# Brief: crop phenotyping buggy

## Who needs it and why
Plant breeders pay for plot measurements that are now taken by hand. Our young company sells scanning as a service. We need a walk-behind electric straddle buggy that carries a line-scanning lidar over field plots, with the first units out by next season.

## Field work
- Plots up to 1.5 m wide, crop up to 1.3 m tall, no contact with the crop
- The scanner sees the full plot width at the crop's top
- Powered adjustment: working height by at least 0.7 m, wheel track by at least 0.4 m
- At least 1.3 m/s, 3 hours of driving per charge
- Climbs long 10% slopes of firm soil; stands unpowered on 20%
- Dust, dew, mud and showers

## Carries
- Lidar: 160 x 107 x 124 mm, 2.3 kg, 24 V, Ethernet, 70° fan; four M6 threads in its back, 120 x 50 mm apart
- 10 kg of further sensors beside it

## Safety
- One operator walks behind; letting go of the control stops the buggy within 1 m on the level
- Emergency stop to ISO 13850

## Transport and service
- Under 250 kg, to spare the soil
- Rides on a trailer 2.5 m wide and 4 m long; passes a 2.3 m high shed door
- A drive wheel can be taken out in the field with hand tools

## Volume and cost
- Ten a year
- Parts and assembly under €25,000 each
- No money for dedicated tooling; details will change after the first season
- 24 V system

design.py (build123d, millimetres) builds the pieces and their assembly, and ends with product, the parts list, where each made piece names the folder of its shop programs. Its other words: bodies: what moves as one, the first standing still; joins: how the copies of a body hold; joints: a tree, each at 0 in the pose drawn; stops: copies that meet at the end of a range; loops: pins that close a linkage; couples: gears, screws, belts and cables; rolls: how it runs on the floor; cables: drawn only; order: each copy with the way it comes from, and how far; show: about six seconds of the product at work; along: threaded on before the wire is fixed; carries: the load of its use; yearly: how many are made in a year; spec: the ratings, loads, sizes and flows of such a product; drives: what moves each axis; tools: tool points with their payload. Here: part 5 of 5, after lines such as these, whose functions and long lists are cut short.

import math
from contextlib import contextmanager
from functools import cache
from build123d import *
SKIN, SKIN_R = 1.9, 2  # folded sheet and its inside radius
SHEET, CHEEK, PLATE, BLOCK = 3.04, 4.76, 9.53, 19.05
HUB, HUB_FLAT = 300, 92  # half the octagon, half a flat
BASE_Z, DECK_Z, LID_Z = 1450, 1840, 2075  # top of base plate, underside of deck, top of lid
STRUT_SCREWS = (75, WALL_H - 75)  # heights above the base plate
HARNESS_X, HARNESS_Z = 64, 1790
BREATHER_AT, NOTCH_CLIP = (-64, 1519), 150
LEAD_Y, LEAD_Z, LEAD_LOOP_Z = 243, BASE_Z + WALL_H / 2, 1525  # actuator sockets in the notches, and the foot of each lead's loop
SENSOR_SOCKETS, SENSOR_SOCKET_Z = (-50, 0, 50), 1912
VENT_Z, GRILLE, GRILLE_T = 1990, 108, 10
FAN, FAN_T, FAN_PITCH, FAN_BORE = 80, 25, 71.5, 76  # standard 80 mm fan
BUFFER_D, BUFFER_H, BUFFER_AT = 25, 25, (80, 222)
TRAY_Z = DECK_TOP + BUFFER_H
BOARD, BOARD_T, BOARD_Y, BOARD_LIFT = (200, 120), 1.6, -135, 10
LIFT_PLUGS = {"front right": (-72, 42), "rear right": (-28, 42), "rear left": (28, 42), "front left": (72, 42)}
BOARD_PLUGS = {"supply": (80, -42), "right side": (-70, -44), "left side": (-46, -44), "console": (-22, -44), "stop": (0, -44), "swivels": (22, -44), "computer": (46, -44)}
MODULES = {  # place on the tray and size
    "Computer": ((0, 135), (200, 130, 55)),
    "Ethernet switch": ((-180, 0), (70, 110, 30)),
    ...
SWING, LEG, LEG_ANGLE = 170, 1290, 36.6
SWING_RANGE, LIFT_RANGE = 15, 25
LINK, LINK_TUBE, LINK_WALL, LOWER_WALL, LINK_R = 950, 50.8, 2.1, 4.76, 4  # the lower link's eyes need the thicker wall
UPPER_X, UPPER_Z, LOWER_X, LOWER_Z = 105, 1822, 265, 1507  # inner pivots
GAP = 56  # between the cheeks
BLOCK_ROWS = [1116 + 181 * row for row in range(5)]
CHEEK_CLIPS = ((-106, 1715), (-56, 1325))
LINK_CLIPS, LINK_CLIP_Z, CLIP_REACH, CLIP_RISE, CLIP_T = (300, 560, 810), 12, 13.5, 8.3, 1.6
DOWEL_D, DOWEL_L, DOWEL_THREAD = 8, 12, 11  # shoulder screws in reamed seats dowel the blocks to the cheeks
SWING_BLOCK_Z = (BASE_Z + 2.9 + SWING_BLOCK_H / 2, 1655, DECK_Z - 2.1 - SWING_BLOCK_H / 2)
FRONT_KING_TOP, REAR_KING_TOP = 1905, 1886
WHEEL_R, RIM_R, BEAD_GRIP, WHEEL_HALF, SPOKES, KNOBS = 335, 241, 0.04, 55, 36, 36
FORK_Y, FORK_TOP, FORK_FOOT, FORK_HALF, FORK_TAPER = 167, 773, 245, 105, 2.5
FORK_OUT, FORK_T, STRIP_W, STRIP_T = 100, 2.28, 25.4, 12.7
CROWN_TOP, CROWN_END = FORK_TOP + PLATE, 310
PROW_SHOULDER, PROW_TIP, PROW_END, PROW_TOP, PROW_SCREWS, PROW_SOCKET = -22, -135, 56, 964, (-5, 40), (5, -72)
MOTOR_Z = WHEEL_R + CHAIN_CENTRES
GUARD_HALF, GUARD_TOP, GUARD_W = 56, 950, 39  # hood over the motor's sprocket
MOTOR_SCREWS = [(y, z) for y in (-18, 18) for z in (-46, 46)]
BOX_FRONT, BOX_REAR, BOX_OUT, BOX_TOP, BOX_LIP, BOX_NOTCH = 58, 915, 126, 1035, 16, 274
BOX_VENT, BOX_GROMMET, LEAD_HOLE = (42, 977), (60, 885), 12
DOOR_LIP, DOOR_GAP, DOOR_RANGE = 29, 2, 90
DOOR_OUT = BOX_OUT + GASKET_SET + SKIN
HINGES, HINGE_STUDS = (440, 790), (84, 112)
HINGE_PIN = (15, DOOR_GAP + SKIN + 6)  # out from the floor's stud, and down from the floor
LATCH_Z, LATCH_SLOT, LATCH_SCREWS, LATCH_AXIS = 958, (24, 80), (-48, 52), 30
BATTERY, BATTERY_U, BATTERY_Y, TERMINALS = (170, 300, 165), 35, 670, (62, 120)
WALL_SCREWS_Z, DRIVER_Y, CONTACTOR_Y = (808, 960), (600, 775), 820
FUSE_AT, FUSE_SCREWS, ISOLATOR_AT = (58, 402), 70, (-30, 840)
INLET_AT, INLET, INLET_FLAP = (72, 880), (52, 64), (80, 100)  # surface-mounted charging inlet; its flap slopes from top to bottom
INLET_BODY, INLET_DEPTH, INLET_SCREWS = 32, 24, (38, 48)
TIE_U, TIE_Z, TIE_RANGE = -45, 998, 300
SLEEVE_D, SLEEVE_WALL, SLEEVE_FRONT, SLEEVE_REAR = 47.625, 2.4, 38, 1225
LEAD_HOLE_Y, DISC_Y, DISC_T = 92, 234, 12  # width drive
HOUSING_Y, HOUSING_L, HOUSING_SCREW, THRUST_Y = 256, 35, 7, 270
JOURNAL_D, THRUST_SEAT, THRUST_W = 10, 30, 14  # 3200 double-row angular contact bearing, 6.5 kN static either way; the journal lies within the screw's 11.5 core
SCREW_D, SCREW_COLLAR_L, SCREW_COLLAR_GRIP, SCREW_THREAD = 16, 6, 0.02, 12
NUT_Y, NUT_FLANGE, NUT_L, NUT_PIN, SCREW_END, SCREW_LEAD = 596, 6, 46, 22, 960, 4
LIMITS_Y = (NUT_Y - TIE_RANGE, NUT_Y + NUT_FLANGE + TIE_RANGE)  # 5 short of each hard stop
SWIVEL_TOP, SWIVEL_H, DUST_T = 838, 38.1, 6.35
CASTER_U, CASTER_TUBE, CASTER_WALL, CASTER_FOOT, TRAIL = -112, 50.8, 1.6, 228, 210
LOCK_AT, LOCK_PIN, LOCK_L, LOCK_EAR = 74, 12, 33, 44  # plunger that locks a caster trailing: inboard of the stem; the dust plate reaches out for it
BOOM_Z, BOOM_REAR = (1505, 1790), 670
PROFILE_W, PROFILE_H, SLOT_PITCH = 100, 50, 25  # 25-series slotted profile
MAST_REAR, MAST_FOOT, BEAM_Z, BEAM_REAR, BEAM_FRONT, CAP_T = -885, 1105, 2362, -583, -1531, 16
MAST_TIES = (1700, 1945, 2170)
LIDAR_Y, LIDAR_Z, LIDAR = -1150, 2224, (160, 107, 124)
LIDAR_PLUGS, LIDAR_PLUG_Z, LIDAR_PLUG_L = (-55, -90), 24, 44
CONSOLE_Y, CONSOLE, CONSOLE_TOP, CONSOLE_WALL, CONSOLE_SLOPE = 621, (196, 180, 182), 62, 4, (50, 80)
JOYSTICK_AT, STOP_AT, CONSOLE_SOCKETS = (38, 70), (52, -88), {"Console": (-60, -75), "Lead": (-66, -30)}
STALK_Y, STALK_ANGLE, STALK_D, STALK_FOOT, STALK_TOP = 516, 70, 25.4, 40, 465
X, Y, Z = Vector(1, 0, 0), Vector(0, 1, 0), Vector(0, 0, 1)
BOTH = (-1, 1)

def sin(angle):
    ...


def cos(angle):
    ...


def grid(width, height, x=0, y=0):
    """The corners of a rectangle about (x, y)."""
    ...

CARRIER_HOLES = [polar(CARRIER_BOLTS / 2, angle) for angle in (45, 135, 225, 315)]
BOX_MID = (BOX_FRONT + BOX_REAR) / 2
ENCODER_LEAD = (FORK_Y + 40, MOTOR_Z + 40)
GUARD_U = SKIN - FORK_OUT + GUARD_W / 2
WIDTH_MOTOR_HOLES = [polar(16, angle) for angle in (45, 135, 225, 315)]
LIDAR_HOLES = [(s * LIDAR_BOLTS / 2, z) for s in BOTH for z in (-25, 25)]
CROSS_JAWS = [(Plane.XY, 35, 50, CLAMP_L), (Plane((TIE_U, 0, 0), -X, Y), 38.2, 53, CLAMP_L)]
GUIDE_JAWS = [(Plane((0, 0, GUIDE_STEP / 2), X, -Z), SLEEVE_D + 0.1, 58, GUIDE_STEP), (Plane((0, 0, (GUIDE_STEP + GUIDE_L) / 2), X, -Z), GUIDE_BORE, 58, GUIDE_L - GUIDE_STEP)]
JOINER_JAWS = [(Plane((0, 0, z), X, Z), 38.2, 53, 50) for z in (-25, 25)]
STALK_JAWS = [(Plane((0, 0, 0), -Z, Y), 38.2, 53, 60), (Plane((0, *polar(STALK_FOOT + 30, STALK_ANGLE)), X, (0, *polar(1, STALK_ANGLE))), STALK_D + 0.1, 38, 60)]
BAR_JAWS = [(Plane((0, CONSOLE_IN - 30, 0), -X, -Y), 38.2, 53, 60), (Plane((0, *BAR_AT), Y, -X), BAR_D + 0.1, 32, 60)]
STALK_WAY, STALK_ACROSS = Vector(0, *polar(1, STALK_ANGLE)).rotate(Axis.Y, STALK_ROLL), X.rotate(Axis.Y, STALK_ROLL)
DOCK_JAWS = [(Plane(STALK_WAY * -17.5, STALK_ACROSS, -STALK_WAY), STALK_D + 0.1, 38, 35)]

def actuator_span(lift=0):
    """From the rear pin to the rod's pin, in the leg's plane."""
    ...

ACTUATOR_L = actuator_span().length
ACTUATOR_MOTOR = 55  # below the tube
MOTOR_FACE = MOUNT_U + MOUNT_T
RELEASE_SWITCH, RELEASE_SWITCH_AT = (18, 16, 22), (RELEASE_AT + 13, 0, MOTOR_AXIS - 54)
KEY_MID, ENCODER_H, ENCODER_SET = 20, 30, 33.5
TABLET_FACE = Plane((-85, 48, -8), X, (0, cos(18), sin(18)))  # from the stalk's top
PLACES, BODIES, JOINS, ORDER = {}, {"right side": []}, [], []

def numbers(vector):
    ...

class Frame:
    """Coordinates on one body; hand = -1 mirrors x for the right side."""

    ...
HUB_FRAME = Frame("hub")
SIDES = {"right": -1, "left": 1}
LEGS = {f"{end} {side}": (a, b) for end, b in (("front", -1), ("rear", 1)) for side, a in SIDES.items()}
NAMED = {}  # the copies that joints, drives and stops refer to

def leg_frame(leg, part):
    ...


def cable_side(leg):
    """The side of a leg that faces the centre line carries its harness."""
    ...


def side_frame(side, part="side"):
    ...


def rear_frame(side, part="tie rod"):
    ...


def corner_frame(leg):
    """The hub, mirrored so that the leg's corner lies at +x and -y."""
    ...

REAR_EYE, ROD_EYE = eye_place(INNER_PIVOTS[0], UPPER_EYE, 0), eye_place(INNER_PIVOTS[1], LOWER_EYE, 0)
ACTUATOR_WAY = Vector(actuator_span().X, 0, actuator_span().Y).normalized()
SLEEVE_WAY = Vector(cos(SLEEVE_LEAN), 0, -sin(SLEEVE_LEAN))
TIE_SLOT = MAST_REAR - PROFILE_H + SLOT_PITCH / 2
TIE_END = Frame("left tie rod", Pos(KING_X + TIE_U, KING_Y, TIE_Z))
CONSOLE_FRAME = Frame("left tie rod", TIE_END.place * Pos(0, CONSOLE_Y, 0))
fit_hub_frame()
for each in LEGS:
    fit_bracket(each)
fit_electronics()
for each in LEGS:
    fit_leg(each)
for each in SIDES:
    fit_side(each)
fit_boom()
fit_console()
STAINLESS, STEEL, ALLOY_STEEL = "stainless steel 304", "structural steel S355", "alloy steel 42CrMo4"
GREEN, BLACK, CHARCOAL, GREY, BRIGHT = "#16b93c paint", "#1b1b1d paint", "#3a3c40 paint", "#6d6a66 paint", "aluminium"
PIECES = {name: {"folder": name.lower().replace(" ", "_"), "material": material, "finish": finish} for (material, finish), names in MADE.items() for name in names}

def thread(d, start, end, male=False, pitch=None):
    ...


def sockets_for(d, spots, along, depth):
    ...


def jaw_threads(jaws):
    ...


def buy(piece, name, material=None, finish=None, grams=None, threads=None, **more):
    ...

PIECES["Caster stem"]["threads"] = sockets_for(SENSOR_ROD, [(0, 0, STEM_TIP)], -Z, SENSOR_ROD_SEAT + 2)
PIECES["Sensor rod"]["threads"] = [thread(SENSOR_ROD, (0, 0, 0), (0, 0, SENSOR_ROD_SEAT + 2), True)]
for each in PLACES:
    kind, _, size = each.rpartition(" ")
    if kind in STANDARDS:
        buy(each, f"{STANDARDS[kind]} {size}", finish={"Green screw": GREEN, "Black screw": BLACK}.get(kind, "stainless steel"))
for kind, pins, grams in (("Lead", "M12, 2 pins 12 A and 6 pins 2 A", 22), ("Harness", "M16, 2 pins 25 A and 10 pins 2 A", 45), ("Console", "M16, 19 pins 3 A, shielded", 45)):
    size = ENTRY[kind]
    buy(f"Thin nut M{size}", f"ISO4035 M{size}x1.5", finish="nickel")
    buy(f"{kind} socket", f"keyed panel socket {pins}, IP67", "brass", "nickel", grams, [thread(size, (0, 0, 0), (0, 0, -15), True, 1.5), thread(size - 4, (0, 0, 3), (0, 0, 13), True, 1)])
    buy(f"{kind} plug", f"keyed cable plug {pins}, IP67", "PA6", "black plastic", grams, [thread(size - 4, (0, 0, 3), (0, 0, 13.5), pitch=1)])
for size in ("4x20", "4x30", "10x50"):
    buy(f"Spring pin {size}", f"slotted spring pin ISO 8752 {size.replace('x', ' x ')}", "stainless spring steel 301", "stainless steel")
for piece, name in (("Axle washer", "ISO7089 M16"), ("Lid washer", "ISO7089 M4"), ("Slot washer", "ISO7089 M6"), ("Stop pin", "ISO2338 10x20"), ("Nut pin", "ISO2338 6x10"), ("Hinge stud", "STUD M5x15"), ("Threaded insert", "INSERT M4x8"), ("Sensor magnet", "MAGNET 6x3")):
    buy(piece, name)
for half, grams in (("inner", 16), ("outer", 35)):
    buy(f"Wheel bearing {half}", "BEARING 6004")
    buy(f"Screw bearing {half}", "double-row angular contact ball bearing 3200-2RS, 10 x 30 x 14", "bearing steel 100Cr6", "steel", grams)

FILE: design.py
buy("Socket cap", "sealing cap M12 x 1", "PA6", "black plastic", 2, [thread(12, (0, 0, 3), (0, 0, 13.5), pitch=1)])
buy("Large washer", "large washer ISO7093 M10, 30 x 2.5", STAINLESS, "stainless steel")
buy("Stem washer", "hardened flat washer 10.5 x 30 x 5, 300 HV, zinc plated", "steel C45", "zinc steel")
buy("Wide washer", "flat washer 17 x 40 x 3", STAINLESS, "stainless steel")
buy("Eye spacer", "nylon spacer 12.2 x 20 x 10", "PA6", "black plastic", 2.2)
buy("Fork stay", "hexagon standoff M5 x 25.4, female-female", "aluminium", BRIGHT, 4.6, sockets_for(5, [(0, 0, 0)], Z, STRIP_W))
buy("Breather", "membrane breather plug M16 x 1.5, IP67", "PA6", "grey plastic", 5, [thread(16, (0, 0, 0), (0, 0, -10), True, 1.5)])
buy("Stem seal", "radial shaft seal 30 x 40 x 5 with dust lip", "rubber NBR", "black rubber", 6)
buy("Caster lock", "index plunger M20 x 1.5 with 12 mm pin and rest position", "steel C45", "zinc steel", 190, [thread(20, (0, 0, 0), (0, 0, -LOCK_L), True, 1.5)])
buy("Shoulder screw 8x12", "button head shoulder screw 8 x 12, M6, A2", STAINLESS, "stainless steel", 9, [thread(6, (0, 0, -DOWEL_L), (0, 0, -DOWEL_L - DOWEL_THREAD), True)])
buy("Shoulder screw 10x70", "shoulder screw 10 x 70, M8, ISO 7379, 12.9, zinc flake ISO 10683", ALLOY_STEEL, "zinc flake steel", 57, [thread(8, (0, 0, -3), (0, 0, -13), True)])
buy("Shoulder screw 12x50", "shoulder screw 12 x 50, M10, ISO 7379, 12.9, zinc flake ISO 10683", ALLOY_STEEL, "zinc flake steel", 67, [thread(10, (0, 0, -3), (0, 0, -16), True)])
buy("Link bush", "flanged plain bush 16 x 18 x 12, flange 24, plastic", "PA6", "dark grey plastic", 1.2)
buy("Swing bush", "flanged plain bush 35 x 39 x 11, flange 47, plastic", "PA6", "dark grey plastic", 5)
buy("Swivel cup", "taper roller bearing 32005, 25 x 47 x 15", "bearing steel 100Cr6", "steel", 42)
buy("Swivel cone", "taper roller bearing 32005, 25 x 47 x 15", "bearing steel 100Cr6", "steel", 72)
buy("Screw circlip", "bore circlip DIN 472 30 x 1.2", "spring steel", "blackened steel", 2.1, flexible=True)
buy("Sprocket circlip", "shaft circlip DIN 471 20 x 1.2, groove 19 x 1.3", "spring steel", "blackened steel", 1.3, flexible=True)
buy("Swivel circlip", "bore circlip DIN 472 47 x 1.75", "spring steel", "blackened steel", 6.7, flexible=True)
BLIND_RIVET = "blind rivet 4.8 x 8, dome, aluminium, grip 2.5 to 4"
buy("Blind rivet body", BLIND_RIVET, "aluminium AlMg3.5", BRIGHT, 0.52, set=True)
buy("Blind rivet mandrel", BLIND_RIVET, "mild steel", "zinc steel", 0.56, set=True)
buy("Motor key", "parallel key DIN 6885 A 6 x 6 x 20", "steel C45", "steel", 5)
buy("Slot nut", "T-slot nut for 25-series profile, slot 6.5, M6", "mild steel S235", "zinc steel", 6, [thread(6, (0, 0, -0.5), (0, 0, -7))])
buy("Beam cap", "end cap for 25-series profile 50 x 100", "PP", "light grey plastic", 32)
buy("Post plug", "tube plug 50.8 x 50.8", "LDPE", "black plastic", 12)
buy("Tube plug", "ribbed plug for round tube 38.1", "LDPE", "black plastic", 3)
buy("Kingpin plug", "ribbed plug for a round bore of 25.4, head 31", "LDPE", "light grey plastic", 2)
buy("Mast tie", "cable clip with clamping foot for slot 6.5", "PA6", "black plastic", 2)
buy("Cable bush", "push-in rubber cable bush, hole 12, bore 7", "rubber", "black rubber", 1)
buy("Blanking plug", "push-in rubber blanking plug, hole 18", "rubber", "black rubber", 1.2)
buy("Cable clip", "cushioned cable clip for 12 mm, M5", "zinc steel", "zinc steel", 7)
buy("Grommet", "rubber grommet 20 x 15 x 2", "rubber", "black rubber", 2)
buy("Rod wiper", "rod wiper 38.1 x 46 x 6", "rubber NBR", "black rubber", 3)
buy("Grip", "handlebar grip for 19 mm tube", "rubber", "#3d6b35 rubber", 70)
buy("Standoff", "hexagon standoff M3 x 10, male-female", "brass", "brass", 2, [thread(3, (0, 0, 0), (0, 0, -6), True), thread(3, (0, 0, BOARD_LIFT), (0, 0, BOARD_LIFT - 7))])
buy("Rubber buffer", "rubber buffer 25 x 25, M6 stud and M6 thread", "rubber", "black rubber", 28, [thread(6, (0, 0, 0), (0, 0, -10), True), thread(6, (0, 0, BUFFER_H), (0, 0, BUFFER_H - 9))])
for piece, name, jaws, grams in (("Cross clamp", "cross clamp 35 x 38", CROSS_JAWS, 420), ("Guide clamp", "sleeve clamp 48 x 42", GUIDE_JAWS, 475), ("Tube joiner", "sleeve clamp 38 x 38", JOINER_JAWS, 330), ("Stalk clamp", "angle clamp 38 x 25", STALK_JAWS, 340), ("Handlebar clamp", "cross clamp 38 x 19", BAR_JAWS, 330)):
    buy(piece, f"cast tube connector, {name}", "aluminium A356", BRIGHT, grams, jaw_threads(jaws))
buy("Clamping lever", "adjustable clamping lever M8 x 25", "zinc", BLACK, 110, [thread(8, (0, 0, 0), (0, 0, -25), True)])
for piece in ("Floor leaf", "Door leaf"):
    buy(piece, "friction hinge 50 x 48 with a cranked leaf, 3 N m, stop at 90 degrees", "zinc", BLACK, 35)
for piece in ("Latch plate", "Latch handle"):
    buy(piece, "quarter-turn latch with locking handle and cam, sealed", "PA6-GF30", "black plastic", 55)
ACTUATOR = "electric linear actuator 24 V, 6000 N, 5 mm/s, stroke 250, self-locking, end switches and 10 kOhm position potentiometer, IP66"
buy("Actuator case", ACTUATOR, "aluminium and zinc", BRIGHT, 2100)
buy("Actuator rod", ACTUATOR, "stainless steel", "chrome", 1000)
GEAR_MOTOR = "right-angle gear motor 24 V 500 W, 35:1, 86 rpm, 45 N m, encoder, spring-applied brake of 65 N m at the shaft with a latching hand release and its two-contact monitor"
buy("Gear motor", GEAR_MOTOR, "aluminium and steel", BLACK, 6600, sockets_for(6, MOTOR_SCREWS, -Z, 14))
buy("Gear motor shaft", GEAR_MOTOR, "steel C45", "steel", 230)
buy("Release switch", GEAR_MOTOR, "PBT-GF30", "black plastic", 12)
WIDTH_MOTOR = "planetary gear motor 24 V 2.8 A, 51:1, 110 rpm, 2.7 N m, with encoder"
buy("Width motor", WIDTH_MOTOR, "steel and zinc", "steel", 700, sockets_for(4, WIDTH_MOTOR_HOLES, -Z, 9))
buy("Width motor shaft", WIDTH_MOTOR, "steel C45", "steel", 12)
buy("Lead screw", "lead screw Tr16 x 4 with bronze nut, machined end", "steel C45", "steel", 830, [thread(JOURNAL_D, Z * (1 - THRUST_W - SCREW_COLLAR_L), Z * -(THRUST_W + SCREW_COLLAR_L + SCREW_THREAD), True)])
buy("Lead nut", "lead screw Tr16 x 4 with bronze nut, machined end", "phosphor bronze", "bronze", 240)
buy("Limit switch", "inductive proximity switch 8 mm, 24 V, flush, 2 mm on all metals", STAINLESS, "stainless steel", 12)
buy("Switch clip", "sensor clip for 48 mm tube and 8 mm switch", "stainless spring steel 301", "stainless steel", 8, flexible=True)
ENCODER = "hollow-shaft encoder 50 mm, 1024 pulses, 24 V, with spring tether"
buy("Encoder tether", ENCODER, "stainless spring steel 301", "stainless steel", 7, flexible=True)
buy("Wheel encoder", ENCODER, "aluminium", BRIGHT, 130)
buy("Encoder rotor", ENCODER, "stainless steel", "steel", 30, [thread(3, (9, 0, ENCODER_SET), (5, 0, ENCODER_SET))])
buy("Motor sprocket", "sprocket 08B-1, 15 teeth, bore 20, keyway 6", "steel C45", "steel", 341, [thread(6, (0, 22.5, 15), (0, 10, 15))])
buy("Wheel sprocket", "plate sprocket 08B-1, 30 teeth, bore 50, four bolt holes", "steel C45", "steel", 480)
buy("Drive chain", "roller chain 08B-1, simplex, 108 pitches, closed by a riveted link", "steel", "grey steel", 960)
WHEEL = "motorcycle wheel 19 x 1.85, 36 spokes, with knobbly tyre 100/90-19 and tube"
buy("Wheel", WHEEL, "aluminium and steel", BRIGHT, 3300, sockets_for(8, [(x, y, WHEEL_HALF) for x, y in CARRIER_HOLES], -Z, 17))
buy("Tyre", WHEEL, "rubber NR", "#4a4038 rubber", 4600)
buy("Battery", "lithium iron phosphate battery 25.6 V 40 Ah with management, thermistor and terminal covers", "ABS", "dark grey plastic", 9000)
buy("Traction controller", "two-channel motor controller 24 V, 40 A and 10 A, with logic supply, enable and safe-torque-off inputs, brake output and CAN with 120 Ohm terminator, IP65", "aluminium", BRIGHT, 750, sockets_for(5, grid(DRIVER_Y[1] - DRIVER_Y[0], WALL_SCREWS_Z[1] - WALL_SCREWS_Z[0]), Z, 8))
buy("Contactor", "sealed contactor 24 V 100 A with mirror contact, coil suppressor and 100 Ohm precharge resistor, on its steel rail", "PA6-GF30", "black plastic", 420, sockets_for(5, [(0, z - sum(WALL_SCREWS_Z) / 2) for z in WALL_SCREWS_Z], Z, 8))
buy("Fuse holder", "covered fuse holder with brass inserts, harness terminals, a 100 A minus bar and fuses of 60, 25, 20 and 5 A", "PA6-GF30", "black plastic", 150, sockets_for(5, [(0, s * FUSE_SCREWS / 2) for s in BOTH], Z, 10))
buy("Isolator", "battery isolator switch 100 A", "PA6-GF30", "black plastic", 160, sockets_for(4, [(s * 24, 0) for s in BOTH], -Z, 10))
buy("Charging inlet", "keyed two-pole charging socket 30 A in a surface housing with sprung flap and brass inserts, IP65", "PA6-GF30", "light grey plastic", 130, sockets_for(4, grid(*INLET_SCREWS), Z, 9))
buy("Safety relay", "two-channel safety relay 24 V 2 W with cross-fault detection, feedback loop, and instant and 1.2 s delayed contacts", "PA6-GF30", "yellow plastic", 200)
buy("Computer", "fanless computer 12 V 25 W", "aluminium", BLACK, 1500)
buy("Ethernet switch", "Ethernet switch, 5 ports, 24 V 3 W", "steel", CHARCOAL, 280)
buy("Converter", "isolated converter 24 V to 12 V and 24 V, 100 W", "aluminium", BRIGHT, 380)
buy("Inertial unit", "inertial measuring unit 12 V 1 W", "aluminium", "#d9661f paint", 70)
buy("Fuse block", "fuse block, 8 ways, 40 A, with blocking diodes", "PA6-GF30", "black plastic", 150)
buy("Fan", "axial fan 80 x 80 x 25, 24 V 2.4 W", "PBT-GF30", "black plastic", 74)
buy("Vent grille", "louvred filter grille 108 x 108 for 80 mm fans", "ASA", "white plastic", 60, sockets_for(4, grid(FAN_PITCH, FAN_PITCH), Z, GRILLE_T - 1))
buy("Swivel sensor", "magnetic angle sensor 5 V in a cap for 35 mm tube", "PA6", "black plastic", 80)
SCANNER = "line-scanning lidar 24 V 25 W, 70 degrees, Ethernet"
buy("Lidar", SCANNER, "aluminium", "#1b9ad6 paint", 2200, sockets_for(6, [(x, 0, z) for x, z in LIDAR_HOLES], -Y, 10))
buy("Lidar window", SCANNER, "PC", "black plastic", 100)
buy("Lidar plug", SCANNER, "zinc", "nickel", 20)
buy("Joystick", "two-axis joystick with hold-to-run trigger, CAN, 24 V", "PA6", "black plastic", 480, sockets_for(4, [(s * 30, 0) for s in BOTH], Z, 7))
STOP_BUTTON = "emergency stop button 22 mm, 40 mm head, twist release, 2 NC"
buy("Stop button", STOP_BUTTON, "PA6", "red plastic", 56, [thread(22, (0, 0, 0), (0, 0, -14), True, 1.5)])
buy("Stop button nut", "fixing ring M22 x 1.5", "PA6", "grey plastic", 4, [thread(22, (0, 0, 0), (0, 0, 6), pitch=1.5)])
buy("Tablet", "rugged tablet 10 inch, 12 V 15 W, in its vehicle dock", "PC-ABS", "#2a2b2e plastic", 1100)
buy("Tablet dock", "rugged tablet 10 inch, 12 V 15 W, in its vehicle dock", "aluminium", BLACK, 900, jaw_threads(DOCK_JAWS))

# ================================================================ how it moves
JOINTS, LOOPS, COUPLES, STOPS, DRIVES = [], [], [], [], []
STROKE = [round(actuator_span(s * LIFT_RANGE).length - ACTUATOR_L) for s in (1, -1)]
TOWARD_GROUND = ("right kingpin", "front right knee", "front right lift", "front right swing")


def joint(name, on, moves, at, axis, kind="hinge", **more):
    if name in TOWARD_GROUND:
        on, moves, axis = moves, on, -axis
    JOINTS.append({"name": name, "type": kind, "on": on, "moves": moves, "at": numbers(at), "axis": numbers(axis), **more})


def loop(first, second, at, axis):
    LOOPS.append({"between": [first, second], "at": numbers(at), "axis": numbers(axis)})


def leg_joints(leg):
    f = leg_frame(leg, "bracket")
    across, upper, lower, upright, case, rod = f.way(-Y), *[f"{leg} {part}" for part in ("upper link", "lower link", "upright", "actuator", "actuator rod")]
    joint(f"{leg} swing", "hub", f.body, f.point((0, 0, SWING_BLOCK_Z[1])), Z, range=[-SWING_RANGE, SWING_RANGE])
    joint(f"{leg} lift", f.body, lower, f.point((LOWER_X, 0, LOWER_Z)), across, range=[-LIFT_RANGE, LIFT_RANGE])
    joint(f"{leg} upper pivot", f.body, upper, f.point((UPPER_X, 0, UPPER_Z)), across)
    joint(f"{leg} knee", lower, upright, f.point((LOWER_X + LINK, 0, LOWER_Z)), across)
    joint(f"{leg} actuator eye", upper, case, f.point((REAR_EYE.X, 0, REAR_EYE.Y)), across)
    joint(f"{leg} stroke", case, rod, f.point((REAR_EYE.X, 0, REAR_EYE.Y)), f.way(ACTUATOR_WAY), "slide", range=STROKE)
    loop(upper, upright, f.point((UPPER_X + LINK, 0, UPPER_Z)), across)
    loop(rod, lower, f.point((ROD_EYE.X, 0, ROD_EYE.Y)), across)
    STOPS.extend({"joint": f"{leg} swing", "at": s * SWING_RANGE, "between": [NAMED[leg, "sector"], NAMED[leg, "stop"]]} for s in BOTH)
    DRIVES.append({"joint": f"{leg} stroke", "by": NAMED[leg, "actuator"], "rated": 6000, "peak": 6000, "speed": 5, "brake": True})


def side_joints(side):
    f, r = side_frame(side), rear_frame(side)
    joint(f"{side} kingpin", f"front {side} upright", f.body, f.point((0, 0, BLOCK_ROWS[2])), Z)
    joint(f"{side} width", f.body, r.body, f.point((TIE_U, SLEEVE_REAR, TIE_Z)), Y, "slide", range=[-TIE_RANGE, TIE_RANGE])
    joint(f"{side} lead screw", f.body, f"{side} lead screw", f.point((TIE_U, THRUST_Y, TIE_Z)), Y)
    joint(f"{side} drive wheel", f.body, f"{side} drive wheel", f.point((0, FORK_Y, WHEEL_R)), X)
    joint(f"{side} motor shaft", f.body, f"{side} motor shaft", f.point((MOTOR_FACE, FORK_Y, MOTOR_Z)), X)
    joint(f"{side} caster", r.body, f"{side} caster", r.point((0, 0, SWIVEL_TOP - SWIVEL_H / 2)), Z)
    joint(f"{side} caster wheel", f"{side} caster", f"{side} caster wheel", r.point((0, TRAIL, WHEEL_R)), X)
    joint(f"{side} door", f.body, f"{side} door", f.point((HINGE_STUDS[0] + HINGE_PIN[0], BOX_MID, CROWN_TOP - HINGE_PIN[1])), Y * f.hand, range=[0, DOOR_RANGE], after={f"{side} latch": 90}, holds_by=NAMED[side, "hinge"])
    joint(f"{side} latch", f"{side} door", f"{side} latch", f.point((DOOR_OUT, BOX_MID, LATCH_Z + LATCH_AXIS)), X, range=[0, 90], holds_by=NAMED[side, "latch"])
    loop(r.body, f"rear {side} upright", r.point((0, 0, BLOCK_ROWS[2])), Z)
    COUPLES.extend([
        {"follows": f"rear {side} swing", "drive": f"front {side} swing", "ratio": -1, "between": [NAMED[f"{end} {side}", "sector"] for end in ("rear", "front")]},
        {"follows": f"{side} lead screw", "drive": f"{side} width", "ratio": -360 / SCREW_LEAD, "between": NAMED[side, "screw"], "unit": True},
        {"follows": f"{side} motor shaft", "drive": f"{side} drive wheel", "between": [NAMED[side, "small"], NAMED[side, "large"]], "belt": NAMED[side, "chain"]},
    ])
    DRIVES.extend([
        {"joint": f"{side} width", "by": NAMED[side, "width motor"], "rated": 1450, "peak": 2000, "speed": 7, "brake": True},
        {"joint": f"{side} drive wheel", "by": NAMED[side, "motor"], "rated": 85, "peak": 150, "speed": 258, "brake": True},
    ])


for each in LEGS:
    leg_joints(each)
for each in SIDES:
    side_joints(each)
JOINTS.sort(key=lambda j: TOWARD_GROUND.index(j["name"]) if j["name"] in TOWARD_GROUND else len(TOWARD_GROUND))

# ================================================================ electrics
# Rails
#   Battery, one a side: 25.6 V 40 Ah, through a 60 A fuse and the isolator to the contactor.
#   Charge, one a side: 29.2 V 15 A from an outside charger, by the inlet and a 20 A fuse to the battery's side of the isolator.
#   Drive, one a side: 25.6 V, 42 A peak, from the contactor to that side's controller. A resistor across the contactor precharges it and the lift rail.
#   Lift: 25.6 V, 20 A peak, from both contactors through 25 A fuses up the front harnesses, through the fuse block's diodes, to the leg board; 7.5 A fuses there, one a leg.
#   Logic: 25.6 V, 5 A, from the isolators through 5 A fuses to the controllers' logic, and up the front harnesses to the fuse block, converter, safety relay, leg board and joystick.
#   Ground, one a side: two 10 mm2 leads leave the battery's minus post, one to the controller and one to the fuse holder's minus bar, where
#     harness (4 mm2), charging inlet (2.5 mm2) and contactor coil return. The controller's signal lead has no ground core, so it carries none of this.
#   Sensors: 24 V 2 A from the converter, for lidar, Ethernet switch and hub fan.
#   Computing: 12 V 4 A from the converter, for computer, inertial unit and tablet. The leg board makes 5 V for itself, potentiometers and swivel sensors.
# Drivers and inputs
#   Gear motor (23 A, 38 A peak), its brake (0.8 A) and encoder: 40 A channel and brake output of the controller, by the motor lead.
#   Wheel encoder, both limit switches and the box fan: inputs and the fan output of the controller, each by its own lead.
#   Width motor (2.8 A, 4 A peak) and its encoder: 10 A channel of the controller, by the lead through the sleeve. It trips at 4 A if the tie rod is left locked.
#   Lift actuators (4.5 A peak each) and their potentiometers: four bridges and analogue inputs of the leg board, by the actuator leads. It stops all four if they differ by 3 mm.
#   Swivel sensors: analogue inputs of the leg board; the right one by its own harness, the left one by a moulded branch of the console harness.
#   CAN, 125 kbit/s: from one controller through the leg board to the other, ended by their terminators, with the joystick on a stub. The computer has the board on RS-232.
#   Lidar and tablet: the Ethernet switch, by the boom leads and the console harness. A thin branch of the lidar's supply lead bonds its housing to the screen.
# Stopping; raised and at its shortest the robot tips at 0.38 g
#   The joystick's trigger: through the safety relay's instant contact to the enable inputs of leg board and controllers.
#     Let go, the wheels ramp down at 0.15 g (1 s and 0.8 m from full speed) and the brakes close at rest; the contactors stay in.
#   Stop button: each of its two contacts in a loop of its own to the safety relay, which drops out if they differ or touch another core.
#     Its instant contact breaks the enable, even with the trigger held. After 1.2 s one channel opens both contactors; the other opens the controllers' safe-torque-off and blocks the lift bridges.
#     It resets only if both mirror contacts and both release switches are closed. Controllers and computer stay on.
#   Without power the brakes give 130 N m a wheel: 0.37 g. Laden, on a 20% slope, they hold 1.6 times the pull, and 1.3 times standing obliquely at the narrowest track.
#   Release switches: the brakes' levers, behind the doors, free the robot for pushing. A thrown lever opens one contact in its controller's enable
#     and one in the relay's feedback loop, by a lead to the fuse holder's terminals. Neither controller drives unless the other reports its enable on CAN.
# Pins
#   Front harness, 12: lift and ground on the heavy pair; logic 3, CAN 2, enable, coil, safe-torque-off, mirror contact 2.
#   Console harness, 18 of 19: logic, ground, CAN 2, enable, stop loops 4, tablet supply 2, Ethernet 4; swivel sensor 3, at the hub's end only.
#   Leg board's stop plug, 4: trigger to the relay's instant contact, enable back from it, the bridges' release, ground. Release switch lead, 4: two contacts.
#   Leg board's swivel plug, 6: 5 V, signal and ground for each sensor.
#   Actuator lead, 5 of 8: motor 2, potentiometer 3. Tablet lead, 6 of 8: supply 2, Ethernet 4.
# A lead of several cores is drawn as one cable, and ends at its socket or terminal without a plug
CABLES = []
HARNESS_BRANCH = ((60, 1005, 1812), Vector(0.3, 1, -0.2))  # beyond the upper link's last clip


def cable(d, *stretches):
    """Each stretch is a frame, followed by (point, direction) pairs in it."""
    through = [[f.body, numbers(f.point(p)), numbers(f.way(way))] for f, *stops in stretches for p, way in stops]
    CABLES.append({"d": d, "finish": "black rubber", "through": through})


def coil(z, r, y0, y1, turns):
    """Turns about a line along y, from the top and toward -x."""
    count = round(4 * turns)
    lead = (y1 - y0) / turns / (2 * math.pi)
    return [((-r * sin(90 * k), y0 + (y1 - y0) * k / count, z + r * cos(90 * k)), (-r * cos(90 * k), lead, -r * sin(90 * k))) for k in range(count + 1)]


def cable_frame(leg, part):
    """A leg's frame, mirrored so that its harness lies at +x; y runs out along the leg."""
    f = leg_frame(leg, part)
    return Frame(f.body, f.place * Rot(0, 0, -90), -cable_side(leg))


def to_outer_pivot(leg):
    """From the hub's plug in a hanging loop to the upper link, and through its clips."""
    clips = [((LINK_TUBE / 2 + CLIP_RISE, UPPER_X + y, UPPER_Z + LINK_CLIP_Z - CLIP_REACH), Y) for y in LINK_CLIPS]
    return [
        (corner_frame(leg), ((HARNESS_X, -HUB - 56, HARNESS_Z), -Y), ((92, -420, 1725), (0.4, 0, -1))),
        (cable_frame(leg, "bracket"), ((170, 170, 1640), (-0.7, 0.7, 0)), ((75, 275, 1745), (-0.4, 0.5, 1))),
        (cable_frame(leg, "upper link"), *clips),
    ]


def down_the_upright(leg):
    first, second = [((GAP / 2 + CHEEK + CLIP_RISE, LEG + y + CLIP_REACH, z), -Z) for y, z in CHEEK_CLIPS]
    return [
        (cable_frame(leg, "upper link"), HARNESS_BRANCH),
        (cable_frame(leg, "upright"), ((66, 1125, 1778), (-0.15, 1, -0.5)), first, ((54, 1224, 1510), (0, 0.13, -1)), second),
    ]


def from_swivel_sensor(leg):
    """Down from the sensor, and in a hanging loop to the upper link's last clip; on the left, to its branch of the console harness."""
    branch, clip = (HARNESS_BRANCH[0], -HARNESS_BRANCH[1]), ((LINK_TUBE / 2 + CLIP_RISE, UPPER_X + LINK_CLIPS[-1], UPPER_Z + LINK_CLIP_Z - CLIP_REACH), -Y)
    head = cable_frame(leg, "upright").on(f"{leg.split()[1]} tie rod")
    return [
        (head, ((0, LEG - 64, REAR_KING_TOP + 54), -Y)),
        (cable_frame(leg, "upright"), ((44, LEG - 115, 1870), (0.2, -0.2, -1)), ((72, LEG - 205, 1800) if "left" in leg else (52, LEG - 225, 1745), -Y)),
        (cable_frame(leg, "upper link"), branch if "left" in leg else clip),
    ]


def wire_leg(leg):
    a, b = LEGS[leg]
    if b < 0:
        side = side_frame(leg.split()[1])
        cable(12, *to_outer_pivot(leg), *down_the_upright(leg), (side, ((-40, -62, 1150), (0.3, -0.3, -1)), ((*PROW_SOCKET, PROW_TOP + 56), -Z)))
    else:
        cable(6, *from_swivel_sensor(leg))
        if a < 0:
            cable(10, *to_outer_pivot(leg))
        else:
            (x, z), front = CONSOLE_SOCKETS["Console"], CONSOLE_Y - 56
            loops = coil(-22, 55, 190, 400, 2.25)
            cable(10, *to_outer_pivot(leg), *down_the_upright(leg), (TIE_END, ((25, 95, 130), (0.2, 0.5, -1)), *loops, ((x, front, z), Y)))
    rear_pin = Vector(REAR_EYE.X, 0, REAR_EYE.Y)
    case = Frame(f"{leg} actuator", leg_frame(leg, "").at(rear_pin, ACTUATOR_WAY.cross(Y), ACTUATOR_WAY))
    s = cable_side(leg)
    # The actuator's lead hangs in a service loop beside the cheek, long enough for the whole lift at any swing
    cable(6, (corner_frame(leg), ((HUB_FLAT - SKIN + 45, -LEAD_Y, LEAD_Z), X), ((166, -254, LEAD_Z - 36), (0.15, -0.25, -1))),
          (leg_frame(leg, "bracket"), ((90, s * 74, LEAD_LOOP_Z), X)),
          (case, ((30, s * 70, -ACTUATOR_MOTOR - 45), (0, -0.1 * s, 1)), ((26, s * 34, -ACTUATOR_MOTOR), (0.15, -s, 0)), ((58, 0, -ACTUATOR_MOTOR), X)))


def wire_box(side):
    f, top = side_frame(side), CROWN_TOP + SKIN + BATTERY[2] + 5
    (u, z), post = BOX_GROMMET, BATTERY_U + TERMINALS[0]
    front, rear = DRIVER_Y[0] + 8, DRIVER_Y[1] - 8  # the controller's terminal faces
    axis, fuses = Vector(TIE_U, 0, TIE_Z), Vector(*FUSE_AT, CROWN_TOP + SKIN)
    slack = (((-16, -100, 862), -Z), ((36, -72, 804), (1, 0.8, 0)), ((72, -32, 844), (0, 0.4, 1)))  # it lets the prow come 150 forward, where its socket is undone
    cable(12, (f, ((*PROW_SOCKET, PROW_TOP - 15), -Z), *slack, ((u, BOX_FRONT, z), Y), ((u, 300, z), Y), (fuses + Vector(8, -14, 28), -Z)))
    cable(5, (f, (fuses + Vector(0, 18, 28), Z), ((-10, 475, 840), (-1, 0.5, 0)), ((-76, 560, 840), Y), ((-76, front, 840), Y)))
    cable(6, (f, ((post, BATTERY_Y - TERMINALS[1] - 8, top), -Y), ((post, 522, top), -Y), ((post - 8, 485, 890), -Z), (fuses + Vector(18, 28, 18), -Y)))
    minus = Vector(post, BATTERY_Y + TERMINALS[1], top)
    cable(6, (f, (minus - Y * 8, -Y), ((post + 15, 700, top), -Y), ((post + 15, 522, top), -Y), ((post + 11, 480, 880), (0, -0.3, -1)), ((post + 15, 437, 804), (0, -1, -0.3)), (fuses + Vector(28, 8, 16), -X)))  # ground
    switch = Vector(MOTOR_FACE - RELEASE_SWITCH_AT[2], FORK_Y + RELEASE_SWITCH_AT[0] + RELEASE_SWITCH[0] / 2, MOTOR_Z)
    cable(4, (f, (switch, Y), ((54, 470, 842), -Z), (fuses + Vector(0, 28, 16), -Y)))
    cable(6, (f, (fuses + Vector(-28, -12, 14), -X), ((-74, 505, 798), Y), ((-74, 800, 798), Y), ((-50, BOX_REAR - SKIN - 36, 825), Y)))
    cable(3, (f, (fuses + Vector(-28, 4, 14), -X), ((-61, 505, 798), Y), ((-61, 825, 798), Y), ((-36, BOX_REAR - SKIN - 36, 820), Y)))
    cable(4, (f, (fuses + Vector(-28, 18, 22), -X), ((-62, 505, 808), Y), ((-68, 790, 808), Y), ((-76, CONTACTOR_Y, 844), Z)))
    cable(3, (f, ((-76, CONTACTOR_Y - 20, 862), -Y), ((-76, rear, 862), -Y)))
    cable(6, (f, ((-40, 895, ISOLATOR_AT[1] + 28), Z), ((-76, CONTACTOR_Y + 20, 910), -Y)))
    cable(6, (f, ((-76, CONTACTOR_Y - 20, 884), -Y), ((-76, rear, 884), -Y)))
    cable(6, (f, ((-80, 730, 945), Z), ((-55, 750, 966), (1, 0.5, 0)), ((post - 8, BATTERY_Y + TERMINALS[1], top + 2), X)))
    cable(8, (f, ((INLET_AT[0], BOX_REAR - INLET_DEPTH, INLET_AT[1]), -Y), ((82, 850, 915), Z), ((74, 790, 980), -Y), ((74, 490, 980), -Y), ((78, 420, 900), -Z), (fuses + Vector(20, 16, 28), -Z)))
    cable(9, (f, ((-76, front, 877), -Y), ((-72, 520, 877), -Y), ((MOTOR_FACE + 46, FORK_Y + 262, MOTOR_Z), -Y)))
    cable(4, (f, ((-120, FORK_Y + 18, MOTOR_Z + 18), (0, 1, 1)), ((-FORK_OUT - 3, *ENCODER_LEAD), X), ((-FORK_OUT + 4, *ENCODER_LEAD), X), ((GUARD_U, FORK_Y + GUARD_HALF - 3, ENCODER_LEAD[1]), Y), ((GUARD_U, 250, ENCODER_LEAD[1]), Y), ((-82, front, 900), Y)))
    cable(5, (f, (axis + Y * LEAD_HOLE_Y + Y * 13 - SLEEVE_WAY * 8, -Y + SLEEVE_WAY), *[(axis + Y * LEAD_HOLE_Y + SLEEVE_WAY * r, SLEEVE_WAY) for r in (18, 28)], ((20, 140, 968), Y), ((20, 400, 950), Y), ((-72, 520, 915), Y), ((-72, front, 915), Y)))
    cable(3, (f, ((BOX_VENT[0], BOX_FRONT + SKIN + FAN_T, BOX_VENT[1] - 39), Y), ((45, 140, 948), Y), ((34, 400, 940), Y), ((-82, 525, 925), Y), ((-82, front, 925), Y)))
    near, far = [axis + Y * y + SLEEVE_WAY * (SLEEVE_D / 2 + 28) for y in LIMITS_Y]
    cable(3, (f, (near, SLEEVE_WAY), ((22, 325, 972), Y), ((-72, 520, 936), Y), ((-72, front, 936), Y)))
    cable(3, (f, (far, SLEEVE_WAY), ((22, 880, 965), -Y), ((-20, 840, 950), -X), ((-74, 800, 936), -Y), ((-74, rear, 936), -Y)))


def wire_hub():
    f, tray = HUB_FRAME, TRAY_Z + SHEET

    def on_board(spot):
        return ((spot[0], BOARD_Y + spot[1], tray + BOARD_LIFT + BOARD_T + 10), -Z)

    def module(name, x, y, z=12):
        """A point on a module's side; x and y are parts of its half width and half depth."""
        (cx, cy), (width, depth, _) = MODULES[name]
        return (cx + x * width / 2, cy + y * depth / 2, tray + z)

    def over(start, end, height):
        """An arch between two upright ends."""
        start, end = Vector(start), Vector(end)
        across = Vector(end.X - start.X, end.Y - start.Y, 0)
        return ((start.X + across.X / 2, start.Y + across.Y / 2, tray + height), across)

    clips = [((HUB_FLAT - 2 * SKIN - CLIP_RISE, -NOTCH_CLIP, BASE_Z + z + CLIP_REACH), Y) for z in STRUT_SCREWS]
    for leg, (a, b) in LEGS.items():
        c, plug = corner_frame(leg), on_board(LIFT_PLUGS[leg])
        rise = (a * 22, b * 7, tray + 20)
        cable(6, (c, ((HUB_FLAT - SKIN - 15, -LEAD_Y, LEAD_Z), -X), ((48, -225, 1590), -Z), clips[0], ((46, -60, 1650), (-0.2, 0.4, 1)), ((32, -14, BOOM_Z[1]), Z)), (f, (rise, Z), over(rise, plug[0], 70 + 8 * b), plug))
        rise = (a * 8, b * 20, tray + 20)
        inside = (c, ((HARNESS_X, 15 - HUB, HARNESS_Z), Y), clips[1], ((28, -48, 1824), (-0.45, 0.65, 0.6)))
        end = (module("Fuse block", 0, a * 0.5, 34), -Z) if b < 0 else on_board(BOARD_PLUGS["console" if a > 0 else "swivels"])
        cable(12 if b < 0 else 8, inside, (f, (rise, Z), over(rise, end[0], 102 - 12 * a + 30 * (b > 0)), end))
    for d, start, plug, height in ((8, module("Fuse block", 0.4, -0.85, 34), "supply", 85), (4, module("Fuse block", -0.6, -0.85, 34), "right side", 110), (4, module("Fuse block", -0.6, 0.85, 34), "left side", 120), (4, module("Computer", 0.5, -0.8, 55), "computer", 150)):
        end = on_board(BOARD_PLUGS[plug])
        cable(d, (f, (start, Z), over(start, end[0], height), end))
    cable(5, (f, (module("Fuse block", 1, 0), X), (module("Converter", -1, 0), X)))
    cable(5, (f, (module("Converter", -0.6, 1), Y), (module("Computer", 1, -0.3), -X)))
    cable(5, (f, (module("Ethernet switch", 0.6, 1), Y), (module("Computer", -1, -0.3), X)))
    cable(4, (f, (module("Inertial unit", 0.6, 1), Y), (module("Computer", -0.7, -1), Y)))
    start, end = module("Converter", 0, 0.5, 32), module("Ethernet switch", 0, 0.5, 30)
    cable(4, (f, (start, Z), over(start, end, 165), (end, -Z)))
    for end, way in ((module("Ethernet switch", 1, 0.6), -X), (module("Converter", -1, 0.8), X)):  # the tablet's cores in the console harness
        cable(4, (f, ((8, 20, tray + 20), Z), ((60 * way.X, 48, tray + 50), way), (end, way)))
    console = (8, 20, tray + 20)
    stop_leads = ((console, on_board(BOARD_PLUGS["swivels"])[0], 135), (console, module("Safety relay", 0, 0.85, 100), 150),
                  (module("Fuse block", 0.6, 0.85, 34), module("Safety relay", 0.7, 0.85, 100), 175), (module("Safety relay", 0, -0.85, 100), on_board(BOARD_PLUGS["stop"])[0], 135))
    for start, end, height in stop_leads:  # the left swivel sensor's cores; stop loops; supply, coils and feedback loop; the bridges' release, trigger and enable
        cable(4, (f, (start, Z), over(start, end, height), (end, -Z)))
    back = 15 - HUB
    cable(5, (f, ((SENSOR_SOCKETS[1], back, SENSOR_SOCKET_Z), Y), ((-60, -235, SENSOR_SOCKET_Z), -X), ((-165, -180, SENSOR_SOCKET_Z), (-0.4, 1, 0)), (module("Ethernet switch", 0, -1, 18), Y)))
    cable(5, (f, ((SENSOR_SOCKETS[2], back, SENSOR_SOCKET_Z), Y), ((110, -215, SENSOR_SOCKET_Z), (1, 1, 0)), (module("Converter", -0.6, -1), Y)))
    cable(3, (f, ((39, SKIN + FAN_T - HUB, VENT_Z), Y), ((150, -150, 1940), (1, 1, -0.6)), (module("Converter", 0.5, -1), Y)))

def wire_boom():
    high = BOOM_Z[1]
    for k, x in enumerate(SENSOR_SOCKETS[1:]):
        shift = 9 * k
        wraps = coil(high, 25.5, -440 - shift, -620 - shift, 3)
        loops = coil(high - 31, 55, -665 - shift, -820 - shift, 2.5)
        plug = Vector(LIDAR[0] / 2 + LIDAR_PLUG_L, LIDAR_Y + LIDAR_PLUGS[k], LIDAR_Z + LIDAR_PLUG_Z)
        cable(7, (HUB_FRAME, ((x, -HUB - 45, SENSOR_SOCKET_Z), -Y), ((45 + 2 * shift, -405 - shift, 1865), (0.2, -0.4, -1)), *wraps, *loops,
                  ((60, MAST_REAR + 5, 1650 - shift), (0.1, -1, -0.1)),
                  *[((PROFILE_W / 2 + 9, TIE_SLOT + 4 - 8 * k, z), Z) for z in MAST_TIES], ((66 + shift, -1030, 2318), (0.2, -1, 0.5)),
                  ((175 - 4 * shift, plug.Y + 10, 2410 - 2 * shift), (1, -0.6, 0)), (plug + Vector(125 - 5 * shift, 0, 100), -Z), (plug, -X)))
    branch, entry = (PROFILE_W / 2 + 9, TIE_SLOT - 4, MAST_TIES[-1]), Vector(LIDAR[0] / 2, LIDAR_Y + LIDAR_PLUGS[0], LIDAR_Z - 45)
    cable(4, (HUB_FRAME, (branch, (0.2, 0, 1)), ((88, -1040, 2312), (0.3, -1, 0.5)), ((165, -1175, 2375), (1, -0.6, 0)), (entry + Vector(170, 0, 115), -Z), (entry, -X)))


def wire_console():
    c, inside = CONSOLE_FRAME, 15
    (x, z), (tablet_x, tablet_z) = CONSOLE_SOCKETS.values()
    cable(4, (c, ((x, inside, z), Y), ((-10, 68, -88), X), ((30, 72, -88), X), ((STOP_AT[0], 47, STOP_AT[1]), -Y)))
    cable(4, (c, ((x, inside, z), Y), ((0, 30, -62), (1, 0.2, 0.2)), ((JOYSTICK_AT[0], 62, -22), (0, 0.3, 1)), ((*JOYSTICK_AT, CONSOLE_TOP - 38), Z)))
    cable(4, (c, ((x, inside, z), Y), ((x - 3, 42, (z + tablet_z) / 2), Z), ((tablet_x, inside, tablet_z), -Y)))
    beside_stalk = [(Y * STALK_Y - STALK_ACROSS * 24 + STALK_WAY * s, STALK_WAY) for s in (130, 190)]
    dock = Vector(0, STALK_Y, 0) + STALK_WAY * STALK_TOP + TABLET_FACE.from_local_coords((0, -105, -18))
    cable(6, (c, ((tablet_x, -45, tablet_z), -Y), ((-66, -90, 25), Z)), (TIE_END, *beside_stalk, (dock, TABLET_FACE.y_dir)))


for each in LEGS:
    wire_leg(each)
for each in SIDES:
    wire_box(each)
wire_hub()
wire_boom()
wire_console()


def pose(stroke, width, swivel, roll, seconds):
    move = {f"{leg} stroke": stroke for leg in LEGS}
    for side, hand in SIDES.items():
        move.update({f"{side} width": width, f"{side} caster": hand * swivel})
    return {"move": {**move, "roll": roll}, "seconds": seconds}


product = {
    "name": "Crop phenotyping buggy",
    "yearly": 10,
    "pieces": PIECES,
    "bodies": BODIES,
    "joins": JOINS,
    "joints": JOINTS,
    "loops": LOOPS,
    "couples": COUPLES,
    "stops": STOPS,
    "drives": DRIVES,
    "rolls": {"along": [0, -1, 0], "wheels": [[f"{side} {kind} wheel", NAMED[f"{side} {kind} wheel"]] for kind in ("drive", "caster") for side in SIDES]},
    "tools": [{"on": "Top beam-1", "at": [0, LIDAR_Y, BEAM_Z], "payload_kg": 10}],
    "carries": [{"on": ["Top beam-1"], "newtons": 100}],
    "cables": CABLES,
    "order": ORDER,
    "show": [pose(95, -250, 8, 600, 1.8), pose(95, -250, 0, 1100, 1), pose(-110, 250, -14, 2000, 2.2), pose(0, 0, 0, 2600, 1.4)],
    "spec": {"grams": 215000, "volts": 24},
}
